**Background**
A university robotics laboratory needs a delta robot test rig for research on pick-and-place control. Its researchers will write their own motion software, so they need a complete working machine soon. One rig is needed this year. Cost matters, but reliable measurements matter more: this is a middle-priced product.

The maker is a small special-machinery workshop with machining, sheet metal, welding, woodworking and printing. Outside suppliers offer castings, mouldings, extrusions, circuit boards and standard components.

**Goals**
- Pick flat, smooth-topped objects of up to 3 kg from above and move them in x, y and z without turning them.
- Serve a volume of 560 x 560 x 300 mm that starts at the work surface.
- Move at 0.5 m/s and accelerate at 2 m/s².
- Place objects within 1 mm anywhere in that volume, at full load.
- See the whole 560 mm square of the work surface from above.

**Constraints**
- The work surface lies 750 to 950 mm above the floor.
- Two people move the parked rig through a double door 1.2 m wide and 2 m high.
- The laboratory offers 230 V sockets rated 10 A and no other services.
- After an emergency stop to IEC 60204-1, the tool comes to rest within 100 mm and keeps its load.
- A power failure must neither let the tool fall nor release its load.
- The emergency stop withstands a 250 N blow.
- Mains parts are out of reach without a key or a tool.
- Use is indoors, on a level floor, by trained staff.

# The design

## What 3 kg asks of the tool

Lifting at 2 m/s² takes 3 x (9.81 + 2) = 35.4 N. A suction grip moved sideways needs more: with friction of 0.5, 3 x 9.81 + 3 x 2 / 0.5 = 41 N. A 50 mm cup at 80 kPa is rated 88 N, 2.1 times that. The laboratory has no air line, so an oil-free compressor stands beside the rig and feeds an ejector.

## Reaching the corners

Three arms stand 120° apart, their shoulders 103.9 mm from the middle. Each arm is 397 mm long and carries two parallel 800 mm links, which keep the platform level and stop it turning. The volume takes the arms from about 63° above level to 54° below. Their range is 65° up to 63° down.

The corners set the links' sideways lean: 280 x (sin 60° + cos 60°) = 382 mm, and 382 / 800 gives 28.6°. A rod end between flat spacers tilts only 13°. Spacers with a 7 mm collar and a 5 mm neck allow 30.6°.

| Choice | Alternative | Why it loses |
|---|---|---|
| 5:1 geared stepper | The same motor, direct | Holds 8.5 N m; an arm needs about 17 |
| 800 mm links | 700 mm links | Would lean 33°, past the joint's 30.6° |
| Necked spacers | Flat spacers | 13° against 28.6° |
| Bolted profile frame | Welded steel frame | Stiffer, but one rig would need a jig and faced seats, and equipment could not be moved along slots |
| Flat plate arm | Tube arm | Stiffer sideways, but needs end fittings bored parallel; the 1 mm target reverses this choice |

## Turning and holding an arm

Over the whole volume I estimate 17 N m per arm to hold 3 kg, 22 N m while accelerating and 217°/s at 0.5 m/s. These figures need testing.

- **Running torque:** 6 x 5 x 0.95 = 28.5 N m.
- **Speed:** 190 rpm x 6 / 5 = 228°/s, only 5% in hand.
- **Brake:** spring-applied, 6 x 5 = 30 N m at the arm.

The gearbox's shaft carries the arm directly. With 57 N in each link (an estimate), the radial load is 114 N, 39 mm outside the first bearing. The bearings are 19 mm apart. At the greatest lean the sideways pull is at most 2 x 57 x sin 28.6° = 55 N. The first bearing then sees 114 x 58 / 19 + 55 x 397 / 19 = 1.5 kN, against about 5 kN static for a 20 x 42 x 12 bearing.

An 8 mm steel link buckles at π² x 193,000 x 201 / 800² = 600 N, ten times its load. The spacer's neck sees 57 x 7.9 / 12.3 = 37 MPa.

## Frame and cabinet in one footprint

Four 1,500 mm posts and twelve 1,000 mm rails of 20 x 40 profile make a 1,060 mm square. The middle rails carry the table; a spine and a branch at the top carry the drives. A level arm reaches 519 mm from the drives' middle, but the rails' inner faces are 510 mm from the frame's. I therefore set the drives 30 mm to the right, which leaves 25 mm for a finger as the left elbow passes its rail.

The emergency stop sits on a moulded box in front of a thin panel. A steel plate backs the box's lid, and an upright profile backs its lower edge. With all 250 N at the upright's screw, the stress is 250 x 518 x 172 / 690 / 1,280 = 25 MPa.

## Pieces for a single rig

At one rig a year, no piece justifies its own tooling. Many start as laser-cut sheet.

| Pieces | Material | Process |
|---|---|---|
| Posts, rails, spine, branch, upright | Aluminium 6063-T6 | Sawn profile |
| Joining plates | Aluminium 6061-T6, 3 mm | Laser |
| Base plate, arms | Aluminium 6061-T6, 10 and 8 mm | Laser; holes in one set-up |
| Drive brackets | Steel S235, 6 mm | Laser, bent; sole and pilot machined afterwards |
| Hubs, end washers | Steel C45 | Turned |
| Links | Stainless 304 | Bright bar, ends reduced and threaded |
| Spacers, ball collars | Stainless 303 | Turned |
| Platform | Aluminium 6061-T6, 8 mm | Milled, drilled, tapped |
| Front and side panels | Acrylic, 3 mm | Laser |
| Table, floor | Plywood, 15 and 4 mm | Routed; laser |
| Door, electrics bay | Aluminium 5052-H32, 1.5 and 2 mm | Laser, folded |
| Door ribs | Aluminium 6063-T6, 40 x 6 | Sawn, drilled |
| Camera bracket | PETG | Printed |

One set-up for the base plate's holes fixes the drives' 120° spacing. Facing each bracket's sole after bending removes the bend's error from the shoulder axis.

Motors, braked gearboxes, rod ends, castors, supplies, drivers, safety relay, control box, camera and air parts are bought.

## Mains, leads and air

A folded plate, two end walls and a locked door form an earthed metal bay round the cabinet's 230 V parts. Motor, encoder and brake plugs have three different sizes, so a drive's three cannot be crossed. Their leads run up the front left post and along the top rails and the spine. A 6 mm air tube is clipped along the right rail and under the branch to the valve and ejector; another hangs in a loop and follows a link down to the cup.

An emergency stop starts a ramp at 2 m/s²; the brakes close while the motors still hold. After 0.5 s the safety relay cuts drive power without software. The vacuum valve is open at rest, so a stop keeps the grip while the tank has air.

## Building it and getting back in

The lower frame comes first. The wired bay is lowered in before the table closes it. Top rails, spine, branch and base plate follow, then each drive, complete with its arm, drops on to two dowels. Links are set to 800 mm on the bench. Side panels go on last.

For service the door opens 110°, and the control box's lid comes 200 mm off with its wiring on. A 5 mm pin through arm and bracket holds each arm level while its home offset is taught.

## Check against the brief

The model that follows still lacks the changes named below. All of them hold up its release.

| Target | Verdict |
|---|---|
| 3 kg | To be tested: 22 of 28.5 N m; grip 88 N against 41 |
| 560 x 560 x 300 mm | Met: arms and joints stay within range |
| 0.5 m/s, 2 m/s² | To be tested: 217 of 228°/s |
| Within 1 mm at full load | Missed: up to 2.2 mm estimated in a corner |
| View of the surface | Missed in part: the lens covers it (40° and 32° needed, 45° and 35° available either side), but links and platform hide part of it; the vision software must join pictures taken with the tool in different places, which are to be found by trial |
| Surface at 750 to 950 mm | Met: 861 mm |
| Door 1.2 x 2 m | Met: 1.10 m wide over the castors' pedals, 1.69 m high when parked with the upper screens off; about 105 kg before screens and backup supply, on castors for 4 x 50 = 200 kg |
| 10 A socket | To be tested: 1,175 W of supplies is 5.1 A before losses, power factor and the backup supply's charging; the compressor has its own plug |
| Stop within 100 mm, load kept | To be tested: 0.5² / (2 x 2) = 63 mm plus reaction. Missed if the controller fails to ramp: the tool runs 0.5 x 0.5 = 250 mm before the relay acts, so a safety-rated monitor of the ramp must be added |
| Power failure | Missed in part: brakes hold the arms, but closing at full speed can shed a heavy load, and the grip lasts only while the tank has air; an uninterruptible supply, sized for the 1,175 W plus losses, must report the failure, so that the controller ramps down and lowers the load to the table before the air runs out |
| 250 N blow | To be tested: upright at 25 MPa; box not proven |
| Mains out of reach | Met: the cabinet's mains parts sit in the closed bay behind a keyed door; the control box's lid is screwed on |
| Middle price, soon | Not costed or scheduled: suppliers' prices and delivery times and the workshop's hours must be added up before release |

These points stay open until the changes named are made:

- The flat arms, brackets and shallow top rails cause the lost accuracy. Teaching points under load recovers part of it. The rest calls for tube arms after all, ribbed brackets and deeper top rails, at more cost and weight; their sizes, and the spine's, must be worked out against 1 mm, the motors' torque and the room beside the leaning links.
- A 100 N push at a link's middle gives 100 x 800 / 4 / 50 = 400 MPa, against a yield of about 200 for annealed 304, and could bend it. Stronger links are needed, such as 12 x 1.5 mm tube (172 MPa), with their ends, weight and clearances worked out.
- The low gear ratio leaves a large load inertia at the motor, so moves need gentle ramps, yet the brief asks for 2 m/s². The inertia ratio must be worked out against the motor maker's limit; beyond it, a higher gear ratio and a faster motor are needed.
- Nothing guards the arms. Screens must enclose them, also above the top rails, where they must come off for the doorway; their interlocked door, wired to the safety relay, must stay locked until the arms stand still, since a hand could reach them during the ramp.
- Outside the stated volume the links can reach the spine. Once the arms are homed, the controller board's firmware must therefore refuse any position beyond it, whatever the researchers' software asks. Homing itself rises above the volume, so its path must first be tried slowly and without a load.
- The manual brake release needs mains power, so a power failure could leave someone trapped. The backup supply must keep charge for it.

design.py (build123d, millimetres) builds the pieces and their assembly, and ends with product, the parts list, where each made piece names the folder of its shop programs. Its other words: bodies: what moves as one, the first standing still; joins: how the copies of a body hold; joints: a tree, each at 0 in the pose drawn; flexible: thin and springy; stops: copies that meet at the end of a range; loops: pins that close a linkage; couples: gears, screws, belts and cables; cables: drawn only; order: each copy with the way it comes from, and how far; show: about six seconds of the product at work; set: formed after fitting; beside: lies by the product; yearly: how many are made in a year; spec: the ratings, loads, sizes and flows of such a product; drives: what moves each axis; tools: tool points with their payload. Part 1 of 5:

FILE: design.py
"""Rotary delta robot on a T-slot frame, with its cabinet, control box and compressor."""

import math
from collections import defaultdict

from build123d import *


# ---------------------------------------------------------------- sizes

# T-slot profile 20 x 40, slot 6, for M5 hammer nuts
CELL, PROFILE_R, PROFILE_BORE, PROFILE_WALL = 20, 1.5, 4.2, 1.6
SLOT_OPEN, SLOT_LIP, SLOT_WIDE, SLOT_SIDE, SLOT_DEEP = 6.2, 1.6, 11, 3.3, 6.1
M3_CLEAR, M4_CLEAR, M5_CLEAR, M6_CLEAR = 3.4, 4.5, 5.5, 6.6
G18, G18_PITCH, G14, G14_PITCH = 9.73, 0.907, 13.16, 1.337  # ISO 228 pipe threads
LEAD_IN = 0.5
WASHER_T, TOOTHED_T, LUG_T, FLANGE_NUT_H, SEAL_T = 1, 0.6, 0.8, 5, 1  # ISO 7089, DIN 6798, DIN 6923, DIN 7603
CLINCH_HOLE, CLINCH_SHANK, CLINCH_H = 5.4, 0.9, 2  # self-clinching nut M4
RIVET_D, RIVET_HOLE = 4, 4.2  # blind rivets
P_CLIPS = {5: (1.2, 10, 4.4, 10.5), 6: (1.2, 12, 5.3, 11.5), 15: (1.4, 12, 5.3, 15.5)}  # by cable diameter: band, width, screw hole and its distance

# Frame: the posts stand as a pinwheel, so that each side is a narrow face, a rail and a wide face
POST_L, RAIL_L = 1500, 1000
HALF = (RAIL_L + 3 * CELL) / 2
INSIDE = HALF - CELL
SPAN_LEFT, SPAN_RIGHT = -HALF + CELL, HALF - 2 * CELL
CASTOR_H, CASTOR_HOLES, CASTOR_IN = 70, 48, 52
FOOT_T, FOOT_SIZE, FOOT_CUT, FOOT_SCREWS = 6, 112, 42, (50, 100)
BASE_Z = CASTOR_H + FOOT_T
TOP_Z = BASE_Z + POST_L
LOW_RAIL_Z, MID_RAIL_Z, TOP_RAIL_Z = BASE_Z + CELL, BASE_Z + POST_L / 2, TOP_Z - CELL
JOINER_T, JOINER_R = 3, 2
CORNER_HOLES = [(0, 0), (CELL, 0), (2 * CELL, 0), (0, CELL), (0, 2 * CELL)]
TEE_HOLES = [(0, (k - 2.5) * CELL) for k in range(6)] + [(k * CELL, s * CELL / 2) for k in (1, 2) for s in (-1, 1)]
ANGLE_LEG, ANGLE_W, ANGLE_T, ANGLE_SCREW = 28, 18, 3, 18  # cast corner bracket
SPINE_X, SPINE_L = -50, 2 * INSIDE
BRANCH_L = INSIDE - SPINE_X - CELL / 2
UPRIGHT_L = MID_RAIL_Z - LOW_RAIL_Z - 2 * CELL  # takes the blow on the emergency stop

# Cabinet
TABLE_T, TABLE_NOTCH, TABLE_NOTCH_R, TABLE_ANGLE_X = 15, 60, 8, -250
TABLE_PILOT, TABLE_PILOT_DEEP = 2.8, 11.5
TABLE_GAP = 1.5  # all round, to the tee plates and the panels
TABLE_Z = MID_RAIL_Z + CELL
TABLE_TOP = TABLE_Z + TABLE_T
PANEL_T, PANEL_R, PANEL_GAP = 3, 3, 2
PANEL_H = TABLE_TOP - BASE_Z
PANEL_NOTCH_X, PANEL_NOTCH_Z = 448, 588
FRONT_SCREWS = [(-405, MID_RAIL_Z + CELL / 2), (77, MID_RAIL_Z + CELL / 2)]
FRONT_SCREWS += [(x, LOW_RAIL_Z + CELL / 2) for x in (-405, 405)]
SIDE_SCREWS = [(x, z) for x in (-400, 0, 400) for z in (LOW_RAIL_Z + CELL / 2, MID_RAIL_Z + CELL / 2)]
LAP_TOP, LAP_SCREW_Z = 660, (160, 400, 640)  # the side panels lap the posts up to the hose's ties
VENT_W, VENT_L, VENT_PITCH, VENT_COUNT, VENT_Z = 5, 70, 20, 15, 720
FLOOR_T, FLOOR_SCREW_X, GROMMET_AT, GROMMET_HOLE = 4, (-340, 0, 340), (-402, 235), 14
DOOR_T, DOOR_FLANGE, DOOR_VENT_Z, LOCK_X, LOCK_REACH = 1.5, 16, (260, 660), -410, 27  # the left side is a locked sheet metal door
RIB_W, RIB_T, RIB_L, RIB_IN, RIB_RIVETS, RIB_PITCH = 40, 6, 988, 85, 6, 160  # a rib behind each hinge
HINGE_Z, DOOR_STUD_AT = (LOW_RAIL_Z + RIB_IN, MID_RAIL_Z - RIB_IN), (400, 450 - BASE_Z)
HINGE_W, HINGE_PITCH, HINGE_T, HINGE_KNUCKLE, HINGE_PIN, HINGE_MIDDLE, DOOR_SWING = 40, 25, 5, 9, 4, 14, 110
LOCK_D, LOCK_FLAT, LOCK_L, LOCK_HEAD, LOCK_HEAD_H, LOCK_PLUG, LOCK_SQUARE, LOCK_PLAY = 19, 16, 20, 23, 2.5, 13, 7, 0.2  # cam lock for a 19 x 16 double-D hole
CAM_L, CAM_W, CAM_T, CAM_OFFSET = 35, 16, 2, DOOR_T + CELL - LOCK_L

# Rod end (ISO 12240-4), suction cup, key and standoff, as sold
ROD_END_FEMALE_D = 5  # bore in the ball (H7)
ROD_END_FEMALE_TH = 5  # thread
ROD_END_FEMALE_B = 8  # ball width
ROD_END_FEMALE_C = 6  # eye width
ROD_END_FEMALE_HEAD = 16  # eye diameter
ROD_END_FEMALE_BALL = 11.11  # ball diameter
ROD_END_FEMALE_H = 27  # ball's centre to the end of the shank
ROD_END_FEMALE_TL = 11  # thread length
ROD_END_FEMALE_NECK = 9  # shank diameter
ROD_END_FEMALE_AF = 9  # hexagon across flats
ROD_END_FEMALE_HEX = 4  # hexagon length
VACUUM_CUP_D = 50  # lip diameter, free
VACUUM_CUP_H = 16  # height of the rubber
VACUUM_CUP_NECK = 7  # height of the neck
VACUUM_CUP_WALL = 3  # wall thickness at the neck
VACUUM_CUP_POST = 8  # diameter of the spigot that holds the cup
VACUUM_CUP_BARB = 0.85  # how far the barb that keeps the cup on stands out of the spigot
VACUUM_CUP_CAVITY = 4.4  # depth of the hollow
VACUUM_CUP_N = 8  # stop pads in the hollow
VACUUM_CUP_DT = 9.73  # thread diameter, major
VACUUM_CUP_PITCH = 0.907  # thread pitch
VACUUM_CUP_LT = 7.5  # thread length
VACUUM_CUP_HEX = 14  # width across flats
VACUUM_CUP_HEX_H = 5  # height of the hexagon
VACUUM_CUP_BORE = 4  # suction bore
PARALLEL_KEY_B = 5  # width
PARALLEL_KEY_H = 5  # height
PARALLEL_KEY_L = 20  # length over the round ends
PARALLEL_KEY_CHAMFER = 0.3  # chamfer of the long edges
HEXAGON_STANDOFF_M = 3  # thread, major diameter
HEXAGON_STANDOFF_L = 10  # length
HEXAGON_STANDOFF_AF = 5.5  # width across flats
HEXAGON_STANDOFF_DEPTH = 5.0  # thread depth from each end; half of L where it runs right through

# Delta geometry
BASE_SIDE, PLATFORM_SIDE, ARM_L, LINK_L, PAIR = 360, 80, 397, 800, 64
SHOULDER_R = BASE_SIDE / (2 * math.sqrt(3))  # pivots at the middles of the triangle's sides
WRIST_R = PLATFORM_SIDE / math.sqrt(3)  # the rod pairs meet the platform at its triangle's corners
CENTRE_X = 30  # leaves 25 mm for a finger between the left elbow and its rail (ISO 13854)
AZIMUTHS = (180, 300, 60)
# The 560 x 560 x 300 workspace lies about the drives' middle; it takes the arms from 63.3 up to 54.4 down, and tilts the balls by 28.6
ARM_UP, ARM_DOWN, BALL_SWING = 65, 63, 30  # from level, and either side of square to the bolt
SHOULDER_Z = TOP_Z + 65
TOOL_X, TOOL_Y = 55, -10

# Upper arm and its hub
ARM_T, ARM_ROOT_D, ARM_TIP_D, ELBOW_BORE = 8, 74, 37, 10
SHAFT_D, SHAFT_PLAY, KEY_W, KEY_SUNK, KEYWAY_DEEP = 16, 0.02, PARALLEL_KEY_B, 3, 2.3  # DIN 6885 A
HUB_D, HUB_FLANGE_T, HUB_BOSS_D, HUB_L, HUB_PCD, HUB_SCREWS, HUB_SET_Z, HUB_ROOT_R = 56, 8, 32, 22, 44, 6, 15, 0.8
END_WASHER_D, END_WASHER_T = 24, 4
DOG_T, DOG_R, DOG_BORE, HEEL_W, HEEL_H, HEEL_R = 6, 30, END_WASHER_D + 0.5, 16, 21, 2  # its heel ends the arm's rise and trips the home sensor
BUFFER_X, BUFFER_D, BUFFER_H, BUFFER_STUD_L, BUFFER_PLATE_T = -50, 20, 10, 8, 1.5
ZERO_PIN_X = 37.5  # a 5 mm pin through arm and bracket holds the arm level while its home offset is taught

# Forearms and platform
ROD_D, ROD_L, ROD_THREAD, ROD_THREAD_L = 8, 764, 5, 25
BALL_W, BALL_BORE, EYE_L = ROD_END_FEMALE_B, ROD_END_FEMALE_D, ROD_END_FEMALE_H
# Between flat spacers the rod end tilts by 13 degrees. These are high-misalignment spacers: each side of the ball has a collar that lies
# within its sphere, and then a neck no thicker than its bore, so that the eye tilts by 90 - asin(6 / 11.11) - asin(5 / 11.11) = 30.6 degrees.
COLLAR_D, COLLAR_LAND, COLLAR_T, NECK_D, NECK_L, OUTER_COLLAR_L, COLLAR_BORE = 7, 0.2, 0.9, 5, 3, 4, 3.1
SEAT_L, SEAT_PLAY, SEAT_LEAD_IN, SEAT_TAP_L = 7.5, 0.02, 0.3, 7  # the ball's seat, tapped M3
SPIGOT_L, SPIGOT_PLAY, ELBOW_TAP_L, ELBOW_STUD_L = 3.5, 0.03, 12, 20  # an M5 stud draws the elbow's two spacers on to the arm
ELBOW_SPACER_AF, ELBOW_SPACER_FOOT, WRIST_SPACER_AF, WRIST_SPACER_FOOT = 14, 8, 10, 5
TAP_DRILLS, TAP_RUN_OUT = {3: 2.5, 5: 4.2}, 2
PLATFORM_T, PLATFORM_HUB_D, LOBE_W, LOBE_END, LOBE_R, PLATFORM_BORE = 8, 48, 30, 9, 4, 16
WRIST_BORE, WRIST_BORE_DEEP, WRIST_SPIGOT_L, WRIST_LEAD_IN = 6.5, 2.5, 2, 0.3
WRIST_STUD_L, RELIEF_D, RELIEF_L = 12, 3.9, 2  # the platform's spacers end in an M5 thread
ELBOW_SPACER_L = (PAIR - BALL_W - ARM_T) / 2
WRIST_SPACER_L = (PAIR - BALL_W - LOBE_W) / 2
CUP_FLANGE_D, CUP_FLANGE_T, CUP_SPIGOT_L, CUP_SPIGOT_PLAY, CUP_PCD = 38, 8, 10, 0.05, 27
TOOL_DROP = PLATFORM_T / 2 + CUP_FLANGE_T + SEAL_T + VACUUM_CUP_HEX_H + VACUUM_CUP_H
TOOL_Z = TABLE_TOP + TOOL_DROP + 0.5

# Drives; lengths run along the shoulder axis from the arm's middle toward the motor
BASE_T, BASE_R, BASE_NOSE, BASE_PAD_END, BASE_TAIL, BASE_SCREW_R = 10, 8, 88, 122, 170, 150
AXIS_H = SHOULDER_Z - TOP_Z - BASE_T
BRACKET_T, BRACKET_BEND_R, BRACKET_W, BRACKET_TOP_R, BRACKET_EAR_Y = 6, 8, 120, 45, -15
BRACKET_Z, BRACKET_END = ARM_T / 2 + HUB_L + 2, 116
SOLE_CUT = 1  # faced off the bent bracket's sole, which sets the shoulder axis level and at its height
BRACKET_FOOT_T = BRACKET_T - SOLE_CUT
PAD_WAIST, BRACKET_WAIST, FLARE_Z = 22, (34, -38), (52, 80)  # pad and bracket stand back where the forearm passes
BRACKET_SCREW_X, INNER_SCREW_Z, OUTER_SCREW_Z, LAST_SCREW_Z, DOWEL_Z, DOWEL_D, DOWEL_L = 50, 56, 84, 106, 95, 5, 12
DOWEL_TIGHT, DOWEL_SLIP, DOWEL_CHAMFER = 4.97, 5.03, 0.3
SENSOR_AT, SENSOR_HOLE, SENSOR_L, SENSOR_GAP = (-48, -30), 8.5, 50, 1  # the gap to the dog is set with the sensor's two nuts
GEARBOX_Z = BRACKET_Z + BRACKET_T
GEARBOX_D, GEARBOX_PILOT, GEARBOX_PCD, GEARBOX_FLANGE_L, GEARBOX_RING_END, GEARBOX_L = 80, 60, 70, 14, 66, 108
RATIO, PLANET_ORBIT = 5, 18  # sun 18, planets 27, ring 72 teeth of module 0.8
# The brake closes by its springs and holds 6 N m, or 30 N m at the arm; 3 kg in a corner of the workspace ask 17 N m.
BRAKE_D, BRAKE_BORE, BRAKE_Z, BRAKE_L, MAGNET_L, BRAKE_PLATE_T, DISC_D, DISC_T, BRAKE_GAP = 78, 34, 80, 24, 15.7, 2.5, 70, 3, 0.1
BRAKE_SOCKET, BRAKE_BOX_W, BRAKE_BOX_L = (-53, 0), 18, 22
# The motor holds 8.5 N m, and runs with 6 N m up to 190 rpm on 48 V. Over the 560 x 560 x 300 workspace,
# 3 kg at 2 m/s2 ask up to 22 N m of an arm, and 0.5 m/s up to 217 degrees a second.
MOTOR_HOLDS, MOTOR_RUNS, MOTOR_RPM, EFFICIENCY = 8.5, 6, 190, 0.95
MOTOR_Z = GEARBOX_Z + GEARBOX_L
MOTOR_W, MOTOR_PITCH, MOTOR_PILOT, MOTOR_SHAFT, MOTOR_SHAFT_L = 86, 69.6, 73, 14, 37  # NEMA 34
MOTOR_CAP_T, MOTOR_STACK_END, MOTOR_L, MOTOR_END = 9, 98, 118, 143
MOTOR_SOCKETS, SOCKET_L = [(-16, -18), (16, -18)], 9
PLUGS = {"motor": (20, 45, 7), "encoder": (16, 36, 6), "brake": (12, 34, 4)}  # GX20, GX16, GX12: thread, length and lead; none fits another's socket
BRACKET_SCREWS = [(s * BRACKET_SCREW_X, z) for s, first in ((-1, INNER_SCREW_Z), (1, OUTER_SCREW_Z)) for z in (first, LAST_SCREW_Z)]
BRACKET_DOWELS = [(s * BRACKET_SCREW_X, DOWEL_Z) for s in (-1, 1)]
SPINE_SCREWS = [(SPINE_X - CENTRE_X, y) for y in (-BASE_SCREW_R, 0, BASE_SCREW_R)]
BRANCH_SCREWS = [(x, s * CELL / 2) for x in (0, BASE_SCREW_R) for s in (-1, 1)]

# Control box, a moulded stock enclosure; x to the right and y upward from its middle
BOX_X, BOX_Z, BOX_W, BOX_H, BOX_DEEP, BOX_WALL, BOX_R = 319, 725, 242, 226, 84, 3, 6
BOX_BOSS_D, BOX_PILOT, BOX_PILOT_DEEP, LID_SCREW_X, LID_SCREW_Y = 14, 3.2, 16, 112, 86
KNOCKOUT_PITCH, KNOCKOUT_H, KNOCKOUT_Z, KNOCKOUT_GROOVE, KNOCKOUT_DEEP = 60, 54, 42, 4, 1
BOX_SCREW_X, BOX_SCREW_Y = 95, MID_RAIL_Z - CELL / 2 - BOX_Z
LID_W, LID_H, LID_T, FIELD_W, FIELD_H, FIELD_T, FIELD_R, LID_CHAMFER = 250, 234, 6, 184, 178, 3, 3.5, 1
COLUMN, OPERATOR_HOLE, TOGGLE_HOLE, BUTTON_TRAVEL = 55, 22.3, 12.2, 4  # IEC 60947-5-1 operators
TOGGLE_AT, ROCKER_AT, ESTOP_AT = (-COLUMN, 36), (-COLUMN, -1), (-COLUMN, -46)
STOP_AT, START_AT, INLET_AT = (0, 48), (0, 2), (0, -44)
LAMPS_AT = [(COLUMN, 46 - 35 * k) for k in range(3)]
ROCKER_CUT, INLET_CUT, INLET_SCREW_X, CUT_OUT_R = (42.2, 22.2), (27.5, 32), 20, 1.8  # IEC 60320 C14 inlet
GLANDS, GLAND_D, GLAND_HOLE, GLAND_CLEAR = [(88, -20), (88, -58)], 16, 16.4, 30
TONGUE_W, TONGUE_H, GROOVE_W, GROOVE_DEEP, GASKET_T = 1.4, 1.6, 2.4, 3, 2
LID_PLATE_W, LID_PLATE_H, LID_PLATE_T, LID_STUD_AT, STUD_D, STUD_L = 234, 190, 2, (40, -72), 5, 16  # earthed steel behind the lid takes the blow on the emergency stop
ROCKER_CLEAR = (46, 24)  # room for the switch's catches
RELEASE_AT = (KNOCKOUT_PITCH, KNOCKOUT_Z)  # the brake release button, in the box's underside

# Electrics bay: the folded plate, two end walls and the door make an earthed metal enclosure round all that carries 230 V in the cabinet.
# x runs forward, y is the height above the floor, and a lift is a distance from the plate toward the door
PLATE_T, BAY_DEEP, BAY_ENDS, BAY_GAP = 2, 180, (-185, 435), 1
END_T, END_FLANGE, END_RIM, RIVET_IN, RIVETS_UP, RIVET_LIFTS = 1.5, 20, 12, 12, (-300, -150, 0, 150, 300), (40, 140)
PLATE_X0, PLATE_X1, PLATE_Y0, PLATE_Y1 = BAY_ENDS[0] - END_FLANGE, BAY_ENDS[1] + END_FLANGE, LOW_RAIL_Z + CELL, MID_RAIL_Z - CELL
BAY_MIDDLE, BAY_FRONT, LIP_TOP = (PLATE_Y0 + PLATE_Y1) / 2, BAY_DEEP + CELL - BAY_GAP, TABLE_Z - 1
PLATE_SCREW_X = (-160, 125, 410)
ENTRY_AT, ENTRY_CUT, ENTRY_SIZE, ENTRY_PITCH, ENTRY_T = (640, 143), (36, 112), (58, 147), (32, 130), 5  # cable entry plate for a 24-pole cut-out
LANE_PITCH, HOME_LEVEL, HOME_LEAD = 9, 680, 3
BAY_GLANDS = [(780, 22), (745, 22)]  # height and lift of the mains lead and the control lead
BAY_GROMMETS = {"camera": (560, 28), "valve": (584, 28), "light": (300, 28), "usb": (545, 70)}
DRIVERS_AT, DRIVER_HOLES = [(370 - 130 * k, 620) for k in range(3)], [(0, -69), (0, 69)]
SUPPLIES_AT, SUPPLY_HOLES = [(x, 260) for x, _ in DRIVERS_AT], [(x, y) for x in (-25, 25) for y in (-75, 75)]
SMALL_SUPPLIES_AT, SMALL_SUPPLY_HOLES = [(-20, 220), (-125, 220)], [(x, y) for x in (-31, 31) for y in (-37, 37)]
DIN_AT, DIN_L, DIN_HOLES = (-40, 450), 250, [(-115, 0), (115, 0)]  # EN 60715 rail, 35 x 7.5
TERMINALS_X, CONTACTOR_X, BREAKER_X, SAFETY_X, RELEASE_X = -122, -60, -15, 20, 50
EARTH_AT, DOOR_EARTH_AT, FRAME_EARTH_X = (-145, 350), (415, 450), -140
LEADS_Y, LEADS_X, LEAD_CLIPS, LEADS_DOWN_CLIP, USB_CLIP = 785, -150, (300, 120, -60), 640, (40, 590)  # the ways of the control box's leads and of the USB lead
BOARD_AT, BOARD_W, BOARD_H, BOARD_T, BOARD_R, BOARD_HOLE = (-60, 660), 130, 100, 1.6, 3, 3.2
BOARD_HOLES = [(x, y) for x in (-60, 0, 60) for y in (-45, 45)]
TERMINAL_Y, TERMINAL_X = 44, (-42, -18, 18, 42)  # two rows of screw terminals

# Air, camera and light
RAIL_HOSE_CLIPS, BRANCH_HOSE_CLIPS = (-350, -220, -90), (420, 300, 180)
ELEMENT_D, ELEMENT_L, ELEMENT_Z = 15, 30, -44
TUBE_D, FITTING_L, BOWL_THREAD, DIAL_D, DIAL_TICKS, DIAL_SWEEP = 6, 19, 32, 36, 11, 270
REGULATOR_X, REGULATOR_Y, REGULATOR_TOP, REGULATOR_W, REGULATOR_NECK, REGULATOR_PORT = 415, -560, TOP_Z - 13, 40, 30, 30
REGULATOR_HOLE = REGULATOR_NECK + 0.5
HANGER_T, HANGER_W, HANGER_DROP, HANGER_REACH, HANGER_SCREW_X = 3, 64, 27, 52, 26
VALVE_X, VALVE_T, VALVE_HOLES = 10, 18, [(-17.5, 9), (17.5, 9)]
VALVE_PLATE_T, VALVE_PLATE_X0, VALVE_PLATE_X1, VALVE_PLATE_R = 8, -46, 92, 4
VALVE_PLATE_SCREWS = [(x, s * CELL / 2) for x in (VALVE_PLATE_X0 + 9, VALVE_PLATE_X1 - 9) for s in (-1, 1)]
CAMERA_Y, CAMERA_W, CAMERA_HOLES = 260, 38, [(-14, 0), (14, 0)]  # on the spine's left, clear of the forearms
PERCH_T, PERCH_W, PERCH_H, PERCH_REACH, PERCH_SCREW_X, PERCH_CAMERA = 4, 52, 24, 52, 12, 31
STRIP_W, STRIP_T, STRIP_L, POST_STRIP_L = 10, 5, 900, 640
TIE_W, TIE_T = 3.6, 1.2
COMPRESSOR_AT, COMPRESSOR_TURN, TANK_R, PUMP_Y, PUMP_Z, HEAD_X = (630, -740), -44, 200, 25, 450, 84

CUT, KEEP = Mode.SUBTRACT, Mode.INTERSECT


# ---------------------------------------------------------------- features that many pieces share

def block(x0, x1, y0, y1, z0, z1, mode=Mode.ADD):
    with Locations(((x0 + x1) / 2, (y0 + y1) / 2, (z0 + z1) / 2)):
        Box(x1 - x0, y1 - y0, z1 - z0, mode=mode)


def barrel(d, start, end, *at, axis="Z", mode=Mode.ADD):
    """Cylinders along an axis; each place gives the two other coordinates."""
    mid, turn = (start + end) / 2, {"X": (0, 90, 0), "Y": (90, 0, 0), "Z": (0, 0, 0)}[axis]
    with Locations(*[{"X": (mid, a, b), "Y": (a, mid, b), "Z": (a, b, mid)}[axis] for a, b in at or [(0, 0)]]):
        Cylinder(d / 2, end - start, rotation=turn, mode=mode)


def outline(corners, plane=Plane.XY):
    """A sketch through corners (x, y) or (x, y, radius)."""
    with BuildSketch(plane) as sketch:
        with BuildLine():
            Polyline(*[c[:2] for c in corners], close=True)
        make_face()
        for x, y, radius in (c for c in corners if len(c) == 3):
            fillet(sketch.vertices().sort_by_distance((x, y, 0))[0], radius)
    return sketch.sketch


def hexagon(across_flats, z):
    with BuildSketch(Plane.XY.offset(z)) as sketch:
        RegularPolygon(across_flats / 2, 6, major_radius=False)
    return sketch.sketch


def rounded(w, h, r, x=0, y=0, z=0):
    with BuildSketch(Plane.XY.offset(z)) as sketch:
        with Locations((x, y)):
            RectangleRounded(w, h, r)
    return sketch.sketch


def fold(start, end, height, t, side=1):
    """A flange to the right of a line on a sheet of thickness t, bent up (side 1) or down to a height over all, with an inner radius of t."""
    run = Vector(*end) - Vector(*start)
    plane = Plane((*start, t * (side < 0)), run.cross(Vector(0, 0, 1)), run * -side)
    extrude(outline([(-t, 0), (2 * t, 0, 2 * t), (2 * t, height), (t, height), (t, t, t), (-t, t)], plane), run.length, dir=run)


def oblong(x0, x1, y0, y1, r):
    return [(x0, y0, r), (x1, y0, r), (x1, y1, r), (x0, y1, r)]


def turned(x, y, angle):
    c, s = math.cos(math.radians(angle)), math.sin(math.radians(angle))
    return x * c - y * s, x * s + y * c


def tangent(x, y, r, side):
    """Where a line from x, y touches a circle about the origin; side 1 lies anticlockwise from there."""
    return turned(r, 0, math.degrees(math.atan2(y, x) + side * math.acos(r / math.hypot(x, y))))


def circle_of(d, count, start=0):
    return [turned(d / 2, 0, start + 360 * k / count) for k in range(count)]


def pattern(centres, holes):
    return [(x + dx, y + dy) for x, y in centres for dx, dy in holes]


def corners_of(w, h):
    return pattern([(0, 0)], [(sx * w / 2, sy * h / 2) for sx in (-1, 1) for sy in (-1, 1)])


# ---------------------------------------------------------------- frame and cabinet

def profile_section():
    """Outline, middle void and core holes of the 20 x 40 profile."""
    h, floor = CELL / 2, SLOT_WIDE / 2 - (SLOT_DEEP - SLOT_SIDE)
    flank = [(SLOT_OPEN / 2, h), (SLOT_OPEN / 2, h - SLOT_LIP), (SLOT_WIDE / 2, h - SLOT_LIP), (SLOT_WIDE / 2, h - SLOT_SIDE), (floor, h - SLOT_DEEP)]
    slot = flank + [(-x, y) for x, y in reversed(flank)]
    right = [(y, h - x) for x, y in slot]
    end = right + [(h, CELL, PROFILE_R)] + [(x, y + h) for x, y in slot] + [(-h, CELL, PROFILE_R)] + [(-x, y) for x, y in reversed(right)]
    waist = h - SLOT_WIDE / 2 - PROFILE_WALL
    quarter = [(h - PROFILE_WALL, waist), (floor + SLOT_DEEP - waist, waist), (floor, SLOT_DEEP)]
    void = quarter + [(-x, y) for x, y in reversed(quarter)]
    both = lambda half: half + [(-c[0], -c[1], *c[2:]) for c in half]
    return both(end), both(void), [(0, -h), (0, h)]


def make_profile(length):
    rim, void, cores = profile_section()
    with BuildPart() as profile:
        extrude(outline(rim), length, dir=(0, 0, 1))
        extrude(outline(void), length, dir=(0, 0, 1), mode=CUT)
        barrel(PROFILE_BORE, 0, length, *cores, mode=CUT)
    return profile.part


def make_post():
    return make_profile(POST_L)


def make_rail():
    return make_profile(RAIL_L)


def make_spine():
    return make_profile(SPINE_L)


def make_branch():
    return make_profile(BRANCH_L)


def make_upright():
    return make_profile(UPRIGHT_L)


def make_flat(corners, thickness, holes):
    """A plate on z = 0 with through holes, given as {diameter: places}."""
    with BuildPart() as plate:
        extrude(outline(corners), thickness, dir=(0, 0, 1))
        for d, places in holes.items():
            with Locations(*places):
                Hole(d / 2)
    return plate.part


CORNER_OUTLINE = [(x * CELL, y * CELL, JOINER_R) for x, y in ((-0.5, -0.5), (2.5, -0.5), (2.5, 0.5), (0.5, 2.5), (-0.5, 2.5))]
TEE_OUTLINE = [(x * CELL, y * CELL, JOINER_R) for x, y in ((-0.5, -3), (0.5, -3), (2.5, -1), (2.5, 1), (0.5, 3), (-0.5, 3))]
FOOT_OUTLINE = [(x, y, JOINER_R) for x, y in ((0, 0), (FOOT_SIZE, 0), (FOOT_SIZE, FOOT_SIZE - FOOT_CUT), (FOOT_SIZE - FOOT_CUT, FOOT_SIZE), (0, FOOT_SIZE))]
FOOT_HOLES = [p for s in FOOT_SCREWS for p in ((s, CELL / 2), (CELL / 2, s))]
FOOT_TAPS = pattern([(CASTOR_IN, CASTOR_IN)], corners_of(CASTOR_HOLES, CASTOR_HOLES))


def make_corner_plate():
    return make_flat(CORNER_OUTLINE, JOINER_T, {M5_CLEAR: CORNER_HOLES})


def make_tee_plate():
    return make_flat(TEE_OUTLINE, JOINER_T, {M5_CLEAR: TEE_HOLES})


def make_foot_plate():
    return make_flat(FOOT_OUTLINE, FOOT_T, {M5_CLEAR: FOOT_HOLES, 6: FOOT_TAPS})


NOTCH, TABLE_HALF = HALF - TABLE_NOTCH, HALF - TABLE_GAP
TABLE_OUTLINE = [(*turned(x, y, 90 * k), r) for k in range(4) for x, y, r in ((NOTCH, -TABLE_HALF, PANEL_R), (NOTCH, -NOTCH, TABLE_NOTCH_R), (TABLE_HALF, -NOTCH, PANEL_R))]
TABLE_PILOTS = [turned(TABLE_ANGLE_X, ANGLE_SCREW - INSIDE, 90 * k) for k in range(4)]


def make_table():
    with BuildPart() as table:
        extrude(outline(TABLE_OUTLINE), TABLE_T, dir=(0, 0, 1))
        barrel(TABLE_PILOT, 0, TABLE_PILOT_DEEP, *TABLE_PILOTS, mode=CUT)
    return table.part


BOX_SCREWS = corners_of(2 * BOX_SCREW_X, 2 * BOX_SCREW_Y)
FRONT_OUTLINE = [(x, z - BASE_Z, PANEL_R) for x, z in ((-HALF, BASE_Z), (HALF, BASE_Z), (HALF, PANEL_NOTCH_Z), (PANEL_NOTCH_X, PANEL_NOTCH_Z), (PANEL_NOTCH_X, TABLE_TOP), (-HALF, TABLE_TOP))]
FRONT_HOLES = {M5_CLEAR: [(x, z - BASE_Z) for x, z in FRONT_SCREWS] + pattern([(BOX_X, BOX_Z - BASE_Z)], BOX_SCREWS), GLAND_CLEAR: pattern([(BOX_X, BOX_Z - BASE_Z)], GLANDS)}


def make_front_panel():
    return make_flat(FRONT_OUTLINE, PANEL_T, FRONT_HOLES)


def wall_outline(edge):
    """A wall of the cabinet with this upright edge on both sides; its corners clear the joining plates"""
    x = RAIL_L / 2 - 2 * CELL - PANEL_GAP
    half = [(x, 0, PANEL_R), (x, CELL + PANEL_GAP, PANEL_R), *edge, (x, POST_L / 2 - CELL - PANEL_GAP, PANEL_R), (x, PANEL_H, PANEL_R)]
    return half + [(-x, *rest) for x, *rest in reversed(half)]


EDGE_X, EDGE_LOW, EDGE_HIGH, LAP_X = RAIL_L / 2 - PANEL_GAP, 3 * CELL + PANEL_GAP, POST_L / 2 - 3 * CELL - PANEL_GAP, RAIL_L / 2 + CELL
SIDE_OUTLINE = wall_outline([(x, y, PANEL_R) for x, y in ((EDGE_X, EDGE_LOW), (LAP_X, EDGE_LOW), (LAP_X, LAP_TOP - BASE_Z), (EDGE_X, LAP_TOP - BASE_Z), (EDGE_X, EDGE_HIGH))])
SIDE_HOLES = [(x, z - BASE_Z) for x, z in SIDE_SCREWS] + [(s * (LAP_X - CELL / 2), z - BASE_Z) for s in (-1, 1) for z in LAP_SCREW_Z]
VENTS = [((k - (VENT_COUNT - 1) / 2) * VENT_PITCH, VENT_Z - BASE_Z) for k in range(VENT_COUNT)]


def vent_slots(centres):
    with BuildSketch() as slots:
        with Locations(*centres):
            SlotOverall(VENT_L, VENT_W, rotation=90)
    return slots.sketch


def make_side_panel():
    with BuildPart() as panel:
        add(make_flat(SIDE_OUTLINE, PANEL_T, {M6_CLEAR: SIDE_HOLES}))  # the acrylic has room to move round its M5 screws
        extrude(vent_slots(VENTS), PANEL_T, mode=CUT)
    return panel.part


HINGE_X = RAIL_L / 2 + CELL / 2 - HINGE_PITCH / 2  # the fixed leaf's screws meet the post's slot
HINGE_HOLES = [(HINGE_PITCH / 2, s * HINGE_PITCH / 2) for s in (-1, 1)]
RIBS_AT = [(0, z - BASE_Z) for z in HINGE_Z]
RIB_HOLES = {M5_CLEAR: [(HINGE_X - x, y) for x, y in HINGE_HOLES], RIVET_HOLE: [((k - (RIB_RIVETS - 1) / 2) * RIB_PITCH, 0) for k in range(RIB_RIVETS)]}
DOOR_HOLES = {d: pattern(RIBS_AT, places) for d, places in RIB_HOLES.items()}
DOOR_VENTS = [(x + sum(BAY_ENDS) / 2 - (SPAN_LEFT + SPAN_RIGHT) / 2, z - BASE_Z) for z in DOOR_VENT_Z for x, _ in VENTS]
DOOR_BEND_X = EDGE_X - 2 * DOOR_T
DOOR_OUTLINE = wall_outline([(DOOR_BEND_X, EDGE_LOW), (DOOR_BEND_X, EDGE_HIGH)])
DOOR_FOLDS = [(*[(s * DOOR_BEND_X, y) for y in (EDGE_LOW + CELL / 2, EDGE_HIGH)[::s]], DOOR_FLANGE) for s in (-1, 1)]  # they begin above the corner brackets
DOOR_LOCKS = [(LOCK_X, z - BASE_Z) for z in (LOW_RAIL_Z + CELL + LOCK_REACH, MID_RAIL_Z - CELL - LOCK_REACH)]


def double_d(play, centres=((0, 0),)):
    with BuildSketch() as holes:
        with Locations(*centres):
            Circle((LOCK_D + play) / 2)
            Rectangle(LOCK_FLAT + play, 2 * LOCK_D, mode=KEEP)
    return holes.sketch


def make_door():
    with BuildPart() as door:
        add(make_flat(DOOR_OUTLINE, DOOR_T, DOOR_HOLES | {STUD_D: [DOOR_STUD_AT]}))
        for flange in DOOR_FOLDS:
            fold(*flange, DOOR_T, -1)
        extrude(vent_slots(DOOR_VENTS), DOOR_T, mode=CUT)
        extrude(double_d(LOCK_PLAY, DOOR_LOCKS), DOOR_T, mode=CUT)
    return door.part


def make_door_rib():
    with BuildPart() as rib:
        block(-RIB_L / 2, RIB_L / 2, -RIB_W / 2, RIB_W / 2, 0, RIB_T)
        for d, places in RIB_HOLES.items():
            barrel(d, 0, RIB_T, *places, mode=CUT)
    return rib.part


def make_hinge_packer():
    return make_flat(oblong(4, HINGE_W / 2 + 1, -HINGE_W / 2, HINGE_W / 2, JOINER_R), DOOR_T, {M5_CLEAR: HINGE_HOLES})


def make_hinge_leaf(fixed):
    """The pin runs along y, level with the leaves' tops; the fixed leaf lies at +x, and carries the pin and the stop."""
    side, w, middle, pin = 1 if fixed else -1, HINGE_W / 2, HINGE_MIDDLE / 2, (0, HINGE_T)
    knuckles, gaps = [(-w, -middle - 0.2), (middle + 0.2, w)], [(-middle - 0.2, middle + 0.2)]
    if not fixed:
        knuckles, gaps = [(-middle, middle)], [(-w, -middle), (middle, w)]
    with BuildPart() as leaf:
        block(*sorted((0, side * w)), -w, w, 0, HINGE_T)
        if fixed:
            extrude(outline(pattern([pin], [(0, 0), (HINGE_KNUCKLE, 0), turned(-HINGE_KNUCKLE, 0, -DOOR_SWING)]), Plane.XZ), middle, both=True)
        for start, end in gaps:
            barrel(2 * HINGE_T + 0.4, start, end, pin, axis="Y", mode=CUT)
        for start, end in knuckles:
            barrel(HINGE_KNUCKLE, start, end, pin, axis="Y")
        barrel(HINGE_PIN + 0.06 * (not fixed), -w, w, pin, axis="Y", mode=Mode.ADD if fixed else CUT)
        barrel(M5_CLEAR, 0, HINGE_T, *[(side * x, y) for x, y in HINGE_HOLES], mode=CUT)
    return leaf.part


def make_lock_barrel():
    with BuildPart() as lock:
        extrude(double_d(0), -LOCK_L)
        barrel(LOCK_HEAD, 0, LOCK_HEAD_H)
        chamfer(lock.faces().sort_by(Axis.Z)[-1].edges(), 1)
        barrel(LOCK_PLUG + 0.1, -LOCK_L, LOCK_HEAD_H, mode=CUT)
    return lock.part


CAM_Z = -LOCK_L - LOCK_PLAY


def make_lock_plug():
    with BuildPart() as plug:
        barrel(LOCK_PLUG, CAM_Z, LOCK_HEAD_H)
        block(-LOCK_SQUARE / 2, LOCK_SQUARE / 2, -LOCK_SQUARE / 2, LOCK_SQUARE / 2, CAM_Z - CAM_T + 0.2, CAM_Z)
        block(-1.1, 1.1, -3.9, 3.9, -13.5, LOCK_HEAD_H, CUT)  # keyway
        barrel(4, CAM_Z - CAM_T, CAM_Z + 5, mode=CUT)
    return plug.part


def make_lock_cam():
    """It points along y; the origin lies in the face that bears on the plug."""
    knee = CAM_W / 2 + 2
    with BuildPart() as cam:
        extrude(outline([(-CAM_W / 2, 0), (knee + CAM_T, 0), (knee + CAM_T, -CAM_OFFSET), (CAM_L, -CAM_OFFSET), (CAM_L, -CAM_OFFSET - CAM_T),
                         (knee, -CAM_OFFSET - CAM_T), (knee, -CAM_T), (-CAM_W / 2, -CAM_T)], Plane.YZ), CAM_W / 2, both=True)
        extrude(rounded(CAM_W, CAM_L + CAM_W / 2, 5, y=(CAM_L - CAM_W / 2) / 2), -CAM_OFFSET - CAM_T, mode=KEEP)
        Box(LOCK_SQUARE + 0.1, LOCK_SQUARE + 0.1, 2 * CAM_T, mode=CUT)
    return cam.part


# The floor shuts the cabinet from below; its corners clear the foot plates
FLOOR_CORNER = [(0, FOOT_SIZE + PANEL_GAP), (FOOT_SIZE - FOOT_CUT + 1, FOOT_SIZE + PANEL_GAP), (FOOT_SIZE + PANEL_GAP, FOOT_SIZE - FOOT_CUT + 1), (FOOT_SIZE + PANEL_GAP, 0)]
FLOOR_OUTLINE = [(*turned(x - HALF, y - HALF, 90 * k), PANEL_R) for k in range(4) for x, y in FLOOR_CORNER]
FLOOR_SCREWS = [turned(x, CELL / 2 - HALF, 90 * k) for k in range(4) for x in FLOOR_SCREW_X]
FLOOR_HOLES = {M5_CLEAR: FLOOR_SCREWS, GROMMET_HOLE: [GROMMET_AT]}


def make_floor():
    return make_flat(FLOOR_OUTLINE, FLOOR_T, FLOOR_HOLES)


def make_grommet(t):
    r = GROMMET_HOLE / 2
    with BuildPart() as grommet:
        revolve(outline([(2.5, -2), (r + 2, -2), (r + 2, 0), (r, 0), (r, t), (r + 1, t), (r - 0.5, t + 2), (2.5, t + 2)], Plane.XZ), Axis.Z)
    return grommet.part


def make_corner_bracket():
    with BuildPart() as bracket:
        extrude(outline([(0, 0), (ANGLE_LEG, 0), (ANGLE_LEG, ANGLE_T), (ANGLE_T, ANGLE_LEG), (0, ANGLE_LEG)], Plane.XZ), ANGLE_W / 2, both=True)
        block(ANGLE_T, ANGLE_LEG, 2 - ANGLE_W / 2, ANGLE_W / 2 - 2, ANGLE_T, ANGLE_LEG, CUT)
        for plane in (Plane.XY, Plane(origin=(0, 0, 0), x_dir=(0, 0, 1), z_dir=(1, 0, 0))):
            with BuildSketch(plane):
                SlotCenterPoint(((CELL / 2 + ANGLE_SCREW) / 2, 0), (ANGLE_SCREW, 0), M5_CLEAR)
            extrude(amount=ANGLE_T, mode=CUT)
    return bracket.part


def make_hammer_nut():
    with BuildPart() as nut:
        extrude(outline([(-5, 0), (-5, -2.1), (-4, -3.1), (4, -3.1), (5, -2.1), (5, 0), (2.9, 0), (2.9, 1.3), (-2.9, 1.3), (-2.9, 0)], Plane.YZ), 2.9, both=True)
        floor = SLOT_LIP - SLOT_DEEP  # the leaf bears on the slot's floor, and keeps the nut where it is pushed
        extrude(outline([(2.8, -2.5), (6.5, floor), (8, floor + 0.6), (8, floor + 0.9), (6.5, floor + 0.3), (2.8, -2.2)], Plane.XZ), 2, both=True)
        Hole(2.5)
    return nut.part


def make_castor_fork():
    with BuildPart() as fork:
        extrude(outline([(-20, -10), (20, -10), (20, -16), (-17, -52), (-30, -52), (-31, -42)], Plane.XZ), 14.5, both=True)
        block(-40, 40, -12.5, 12.5, -60, -12, CUT)
        barrel(6, -18, 18, (-23, 25 - CASTOR_H), axis="Y")
        barrel(38, -10, -2)  # swivel race
        extrude(outline([(-20, -12), (-33, -11), (-71, -18), (-71, -21), (-33, -16), (-20, -16)], Plane.XZ), 12.6, both=True)  # brake pedal
        extrude(rounded(60, 60, 5), -2)
        barrel(6.2, -2, 0, *corners_of(CASTOR_HOLES, CASTOR_HOLES), mode=CUT)
    return fork.part


def make_castor_wheel():
    with BuildPart() as wheel:
        barrel(50, -10, 10, axis="Y")
        fillet(wheel.edges().filter_by(GeomType.CIRCLE), 3)
        barrel(14, -12.4, 12.4, axis="Y")
        barrel(6, -13, 13, axis="Y", mode=CUT)
    return wheel.part


# ---------------------------------------------------------------- drive mounts

def on_base(x, z, azimuth):
    """A place beside a shoulder axis (x outward, z toward the motor), on the base plate."""
    return turned(SHOULDER_R + x, -z, azimuth)


PAD_X, PAD_Z = BRACKET_W / 2 + 2, BRACKET_Z - 4
BASE_OUTLINE = [(*on_base(x, z, a), BASE_R) for a in AZIMUTHS for x, z in (
    (-PAD_X, BASE_TAIL), (0, BASE_TAIL), (PAD_X, BASE_PAD_END), (PAD_X, FLARE_Z[1]), (PAD_WAIST, PAD_Z), (BASE_NOSE - SHOULDER_R, PAD_Z), (BASE_NOSE - SHOULDER_R, -PAD_Z))]
BASE_BUFFERS = [on_base(BUFFER_X, -(ARM_T + DOG_T) / 2, a) for a in AZIMUTHS]
BASE_TAPS = [on_base(x, z, a) for a in AZIMUTHS for x, z in BRACKET_SCREWS] + BASE_BUFFERS
BASE_DOWELS = [on_base(x, z, a) for a in AZIMUTHS for x, z in BRACKET_DOWELS]


def make_base_plate():
    with BuildPart() as plate:
        add(make_flat(BASE_OUTLINE, BASE_T, {M5_CLEAR: SPINE_SCREWS + BRANCH_SCREWS, 6: BASE_TAPS}))
        with Locations(*[(x, y, BASE_T) for x, y in BASE_DOWELS]):
            CounterSinkHole(DOWEL_TIGHT / 2, DOWEL_TIGHT / 2 + DOWEL_CHAMFER, counter_sink_angle=90)
    return plate.part


BRACKET_EAR = (-BRACKET_W / 2, BRACKET_EAR_Y)
BRACKET_CROWN = [tangent(*BRACKET_WAIST, BRACKET_TOP_R, 1), (0, BRACKET_TOP_R), tangent(*BRACKET_EAR, BRACKET_TOP_R, -1)]  # the upright's round top


def make_drive_bracket():
    """The origin lies on the shoulder axis, in the face toward the arm."""
    foot, w, waist, sole = BRACKET_END - BRACKET_Z, BRACKET_W / 2, BRACKET_WAIST[0], BRACKET_FOOT_T - AXIS_H
    with BuildPart() as bracket:
        extrude(outline([(-AXIS_H - SOLE_CUT, 0, BRACKET_BEND_R + BRACKET_T), (BRACKET_TOP_R + 1, 0), (BRACKET_TOP_R + 1, BRACKET_T),
                         (sole, BRACKET_T, BRACKET_BEND_R), (sole, foot), (-AXIS_H - SOLE_CUT, foot)], Plane.YZ), w, both=True)
        with BuildSketch():
            with BuildLine():
                Polyline(BRACKET_CROWN[2], BRACKET_EAR, (-w, -AXIS_H), (w, -AXIS_H), (w, sole), (waist, sole), BRACKET_WAIST, BRACKET_CROWN[0])
                ThreePointArc(*BRACKET_CROWN)
            make_face()
        extrude(amount=foot, mode=KEEP)
        extrude(outline([(waist, 0), (w, 0), (w, FLARE_Z[1] - BRACKET_Z), (waist, FLARE_Z[0] - BRACKET_Z)], Plane.XZ.offset(AXIS_H)), BRACKET_T, dir=(0, 1, 0), mode=CUT)
        with Locations((0, 0, BRACKET_T)):
            CounterSinkHole(GEARBOX_PILOT / 2, GEARBOX_PILOT / 2 + LEAD_IN, BRACKET_T, 90)
        barrel(M6_CLEAR, 0, BRACKET_T, *circle_of(GEARBOX_PCD, 4, 45), mode=CUT)
        barrel(SENSOR_HOLE, 0, BRACKET_T, SENSOR_AT, mode=CUT)
        barrel(DOWEL_SLIP, 0, BRACKET_T, (ZERO_PIN_X, 0), mode=CUT)
        for d, places in ((M6_CLEAR, BRACKET_SCREWS), (DOWEL_SLIP, BRACKET_DOWELS)):
            barrel(d, -AXIS_H, sole, *[(x, z - BRACKET_Z) for x, z in places], axis="Y", mode=CUT)
        with Locations(*[Location((x, -AXIS_H, z - BRACKET_Z), (90, 0, 0)) for x, z in BRACKET_DOWELS]):
            CounterSinkHole(DOWEL_SLIP / 2, DOWEL_SLIP / 2 + DOWEL_CHAMFER, BRACKET_T, 90)
    return bracket.part


def make_stop_buffer():
    with BuildPart() as buffer:
        barrel(BUFFER_D, BUFFER_PLATE_T, BUFFER_H)
        fillet(buffer.faces().sort_by(Axis.Z)[-1].edges(), 1)
    return buffer.part


def make_buffer_stud():
    with BuildPart() as stud:
        barrel(BUFFER_D, 0, BUFFER_PLATE_T)
        barrel(6, -BUFFER_STUD_L, 0)
        chamfer(stud.faces().sort_by(Axis.Z)[0].edges(), LEAD_IN)
    return stud.part


def make_home_sensor():
    with BuildPart() as sensor:
        barrel(8, 0, SENSOR_L)
    return sensor.part


# ---------------------------------------------------------------- gearbox: the origin is the middle of its mounting face

def make_gearbox_flange():
    with BuildPart() as flange:
        revolve(outline([(13, -3), (GEARBOX_PILOT / 2 - 0.5, -3), (GEARBOX_PILOT / 2 - 0.02, -2.5), (GEARBOX_PILOT / 2 - 0.02, 0), (GEARBOX_D / 2, 0),
                         (GEARBOX_D / 2, GEARBOX_FLANGE_L), (28, GEARBOX_FLANGE_L), (28, 31), (21, 31), (21, 18), (18, 18), (18, 11), (21, 11), (21, -1), (13, -1)], Plane.XZ), Axis.Z)
        barrel(6, 0, 12, *circle_of(GEARBOX_PCD, 4, 45), mode=CUT)
    return flange.part


def make_gearbox_ring():
    with BuildPart() as ring:
        revolve(outline([(28, GEARBOX_FLANGE_L), (GEARBOX_D / 2, GEARBOX_FLANGE_L), (GEARBOX_D / 2, GEARBOX_RING_END), (29, GEARBOX_RING_END), (29, 31), (28, 31)], Plane.XZ), Axis.Z)
    return ring.part


def motor_square(z, w=MOTOR_W, corner=6):
    return outline([turned(*p, 90 * k) for k in range(4) for p in ((w / 2, w / 2 - corner), (w / 2 - corner, w / 2))], Plane.XY.offset(z))


MOTOR_HOLES = corners_of(MOTOR_PITCH, MOTOR_PITCH)


def socket_boss(kind, x, y, z):
    """The threaded, keyed shell that takes a round plug."""
    r = PLUGS[kind][0] / 2
    barrel(2 * r, z, z + SOCKET_L, (x, y))
    block(x - 1, x + 1, y + r - 3, y + r, z + 2, z + SOCKET_L, CUT)

def make_gearbox_adapter():
    with BuildPart() as adapter:
        extrude(motor_square(GEARBOX_RING_END), GEARBOX_L - GEARBOX_RING_END)
        block(BRAKE_SOCKET[0] - BRAKE_BOX_W / 2, -MOTOR_W / 2, -BRAKE_BOX_W / 2, BRAKE_BOX_W / 2, GEARBOX_L - BRAKE_BOX_L, GEARBOX_L)
        socket_boss("brake", *BRAKE_SOCKET, GEARBOX_L)
        barrel(BRAKE_D, BRAKE_Z, BRAKE_Z + BRAKE_L, mode=CUT)
        barrel(42, GEARBOX_RING_END, GEARBOX_L, mode=CUT)
        barrel(47, 68, 80, mode=CUT)
        barrel(MOTOR_PILOT + 0.05, GEARBOX_L - 3, GEARBOX_L, mode=CUT)
        barrel(6, GEARBOX_L - 15, GEARBOX_L, *MOTOR_HOLES, mode=CUT)
    return adapter.part


def key_seat(shaft_d, z):
    with BuildSketch(Plane.YZ.offset(shaft_d / 2 - KEY_SUNK)) as seat:
        with Locations((0, z)):
            SlotOverall(PARALLEL_KEY_L, KEY_W, rotation=90)
    return seat.sketch


SHAFT_END, SHAFT_SHOULDER, SHAFT_KEY_Z, MOTOR_KEY_Z = 2 - ARM_T / 2 - GEARBOX_Z, ARM_T / 2 + HUB_L - GEARBOX_Z, ARM_T / 2 + HUB_L / 2, -22


def make_planet_carrier():
    r = (SHAFT_D - SHAFT_PLAY) / 2
    with BuildPart() as carrier:
        revolve(outline([(3, SHAFT_END), (r - LEAD_IN, SHAFT_END), (r, SHAFT_END + LEAD_IN), (r, SHAFT_SHOULDER), (10, SHAFT_SHOULDER), (10, 11), (12.5, 11), (12.5, 18), (10, 18),
                         (10, 30), (12.5, 30), (12.5, 33), (27, 33), (27, 41), (0, 41), (0, SHAFT_END + 16), (3, SHAFT_END + 16)], Plane.XZ), Axis.Z)
        barrel(8, 41, 61, *circle_of(2 * PLANET_ORBIT, 3))
        extrude(key_seat(SHAFT_D, SHAFT_KEY_Z - GEARBOX_Z), KEY_W, mode=CUT)
    return carrier.part


def make_ring(bore, outside, width):
    with BuildPart() as ring:
        barrel(outside, 0, width)
        Hole(bore / 2)
    return ring.part


def make_sun_gear():
    with BuildPart() as sun:
        revolve(outline([(0, 41.1), (7, 41.1), (7, 67), (12.5, 67), (12.5, 80), (15, 80), (15, 103), (MOTOR_SHAFT / 2, 103), (MOTOR_SHAFT / 2, GEARBOX_L - MOTOR_SHAFT_L), (0, GEARBOX_L - MOTOR_SHAFT_L)], Plane.XZ), Axis.Z)
        block(0, MOTOR_SHAFT / 2 + KEYWAY_DEEP, -KEY_W / 2, KEY_W / 2, 72, 103, CUT)
    return sun.part


def make_parallel_key_key():
    with BuildPart() as key:
        with BuildSketch():
            SlotOverall(PARALLEL_KEY_L, PARALLEL_KEY_B)
        extrude(amount=PARALLEL_KEY_H)
        chamfer(key.faces().sort_by(Axis.Z)[0].edges() + key.faces().sort_by(Axis.Z)[-1].edges(), PARALLEL_KEY_CHAMFER)
    return key.part


# ---------------------------------------------------------------- motor: the origin is the middle of its flange

POLE_W, POLE_Z = 12, (20, 87)


def make_motor_front_cap():
    with BuildPart() as cap:
        extrude(motor_square(0), MOTOR_CAP_T)
        barrel(MOTOR_PILOT, -2, 0)
        barrel(48, MOTOR_CAP_T, 13)
        barrel(40, 1, 13, mode=CUT)
        barrel(28, -2, 1, mode=CUT)
        barrel(6.5, 0, MOTOR_CAP_T, *MOTOR_HOLES, mode=CUT)
    return cap.part


def screw_reliefs(z0, z1):
    for x, y in MOTOR_HOLES:
        barrel(14, z0, z1, (x, y), mode=CUT)
    with Locations(*[(x * 1.2, y * 1.2, (z0 + z1) / 2) for x, y in MOTOR_HOLES]):
        Box(14, 14, z1 - z0, mode=CUT)


def make_motor_stator():
    with BuildPart() as stator:
        extrude(motor_square(MOTOR_CAP_T), MOTOR_STACK_END - MOTOR_CAP_T)
        screw_reliefs(MOTOR_CAP_T, MOTOR_STACK_END)
        with Locations((0, 0, (MOTOR_CAP_T + MOTOR_STACK_END) / 2)), PolarLocations(MOTOR_W / 2, 4), GridLocations(0, 36, 1, 2):
            Box(2, 4, MOTOR_STACK_END - MOTOR_CAP_T, mode=CUT)  # grooves along the stack
        barrel(74, MOTOR_CAP_T, MOTOR_STACK_END, mode=CUT)
        with Locations((0, 0, sum(POLE_Z) / 2)), PolarLocations(31, 8):
            Box(14, POLE_W, POLE_Z[1] - POLE_Z[0])
        barrel(50.6, *POLE_Z, mode=CUT)
    return stator.part


def make_motor_winding():
    with BuildPart() as winding:
        barrel(72, POLE_Z[0] - 6, POLE_Z[1] + 6)
        Hole(28)
        with Locations((0, 0, sum(POLE_Z) / 2)), PolarLocations(31, 8):
            Box(14, POLE_W, POLE_Z[1] - POLE_Z[0], mode=CUT)
    return winding.part


def make_motor_rear_cap():
    with BuildPart() as cap:
        extrude(motor_square(MOTOR_STACK_END), MOTOR_L - MOTOR_STACK_END)
        screw_reliefs(MOTOR_STACK_END, MOTOR_L)
        barrel(40, MOTOR_STACK_END, MOTOR_STACK_END + 12, mode=CUT)
        barrel(28, MOTOR_STACK_END, MOTOR_L, mode=CUT)
    return cap.part


def make_encoder_cover():
    with BuildPart() as cover:
        extrude(motor_square(MOTOR_L, 82, 21), MOTOR_END - MOTOR_L)
        chamfer(cover.faces().sort_by(Axis.Z)[-1].edges(), 3)
        extrude(motor_square(MOTOR_L, 76, 20), MOTOR_END - MOTOR_L - 4, mode=CUT)
        for kind, at in zip(PLUGS, MOTOR_SOCKETS):
            socket_boss(kind, *at, MOTOR_END)
    return cover.part


def make_motor_rotor():
    with BuildPart() as rotor:
        revolve(outline([(0, -MOTOR_SHAFT_L), (MOTOR_SHAFT / 2 - LEAD_IN, -MOTOR_SHAFT_L), (MOTOR_SHAFT / 2, LEAD_IN - MOTOR_SHAFT_L), (MOTOR_SHAFT / 2, 1), (8.5, 1), (8.5, 13), (11, 13),
                         (11, POLE_Z[0]), (25, POLE_Z[0]), (25, POLE_Z[1]), (11, POLE_Z[1]), (11, MOTOR_STACK_END), (8.5, MOTOR_STACK_END), (8.5, MOTOR_STACK_END + 12),
                         (4, MOTOR_STACK_END + 12), (4, MOTOR_L + 12), (0, MOTOR_L + 12)], Plane.XZ), Axis.Z)
        extrude(key_seat(MOTOR_SHAFT, MOTOR_KEY_Z), KEY_W, mode=CUT)
    return rotor.part


def make_round_plug(kind):
    thread, length, lead = PLUGS[kind]
    r, bore = thread / 2, lead / 2 + 0.1
    with BuildPart() as plug:
        revolve(outline([(r, 0), (r + 1.5, 0), (r + 1.5, 9), (r, 10), (r, length - 8), (r - 2, length), (bore, length), (bore, length - 8), (0, length - 8), (0, SOCKET_L - 2), (r, SOCKET_L - 2)], Plane.XZ), Axis.Z)
    return plug.part


# ---------------------------------------------------------------- arms, forearms and platform

ARM_TAPER = math.degrees(math.asin((ARM_ROOT_D - ARM_TIP_D) / 2 / ARM_L))
HUB_HOLES = circle_of(HUB_PCD, HUB_SCREWS, 30)


def make_upper_arm():
    (rx, ry), (tx, ty) = (turned(0, d / 2, -ARM_TAPER) for d in (ARM_ROOT_D, ARM_TIP_D))
    with BuildPart() as arm:
        with BuildSketch():
            with BuildLine():
                ThreePointArc((rx, ry), (-ARM_ROOT_D / 2, 0), (rx, -ry))
                Line((rx, -ry), (ARM_L + tx, -ty))
                ThreePointArc((ARM_L + tx, -ty), (ARM_L + ARM_TIP_D / 2, 0), (ARM_L + tx, ty))
                Line((ARM_L + tx, ty), (rx, ry))
            make_face()
        extrude(amount=ARM_T)
        for x, d in ((0, SHAFT_D), (ARM_L, ELBOW_BORE)):
            with Locations((x, 0, ARM_T)):
                CounterSinkHole(d / 2, d / 2 + LEAD_IN, counter_sink_angle=90)
        with Locations(*HUB_HOLES):
            Hole(M5_CLEAR / 2)
        with Locations((ZERO_PIN_X, 0, ARM_T)):
            CounterSinkHole(DOWEL_SLIP / 2, DOWEL_SLIP / 2 + DOWEL_CHAMFER, counter_sink_angle=90)
    return arm.part


# With the arm at the top of its range, the heel lies flat on the buffer
HEEL_Y = BUFFER_H - AXIS_H
HEEL = [turned(x, y, -ARM_UP) for x, y in ((BUFFER_X - HEEL_W / 2, HEEL_Y + HEEL_H), (BUFFER_X - HEEL_W / 2, HEEL_Y), (BUFFER_X + HEEL_W / 2, HEEL_Y))]
DOG_HOLES = {M5_CLEAR: HUB_HOLES, DOG_BORE: [(0, 0)]}


def make_stop_dog():
    with BuildPart() as dog:
        barrel(2 * DOG_R, 0, DOG_T)
        extrude(outline([tangent(*HEEL[0], DOG_R, -1), *[(x, y, HEEL_R) for x, y in HEEL], tangent(*HEEL[-1], DOG_R, 1)]), DOG_T, dir=(0, 0, 1))
        for d, places in DOG_HOLES.items():
            barrel(d, 0, DOG_T, *places, mode=CUT)
    return dog.part


def make_arm_hub():
    r, c = SHAFT_D / 2, LEAD_IN
    with BuildPart() as hub:
        revolve(outline([(r + c, 0), (HUB_D / 2 - c, 0), (HUB_D / 2, c), (HUB_D / 2, HUB_FLANGE_T - c), (HUB_D / 2 - c, HUB_FLANGE_T), (HUB_BOSS_D / 2, HUB_FLANGE_T, HUB_ROOT_R),
                         (HUB_BOSS_D / 2, HUB_L - c), (HUB_BOSS_D / 2 - c, HUB_L), (r + c, HUB_L), (r, HUB_L - c), (r, c)], Plane.XZ), Axis.Z)
        block(0, r + KEYWAY_DEEP, -KEY_W / 2, KEY_W / 2, 0, HUB_L, CUT)
        barrel(5, 0, HUB_FLANGE_T, *HUB_HOLES, mode=CUT)
        for axis in "XY":  # one set screw bears on the key, one on the shaft
            barrel(5, 0, HUB_BOSS_D / 2, (0, HUB_SET_Z), axis=axis, mode=CUT)
    return hub.part


def make_end_washer():
    with BuildPart() as washer:
        barrel(END_WASHER_D, 0, END_WASHER_T)
        chamfer(washer.faces().sort_by(Axis.Z)[-1].edges(), LEAD_IN)
        Hole(M6_CLEAR / 2)
    return washer.part


def collar(z, side):
    """The outline from a ball's face at z to the neck, which lies above it (side 1) or below."""
    return [(COLLAR_D / 2, z), (COLLAR_D / 2, z + side * COLLAR_LAND), (NECK_D / 2, z + side * COLLAR_T)]


def over_corners(across_flats):
    return across_flats / math.cos(math.radians(30))
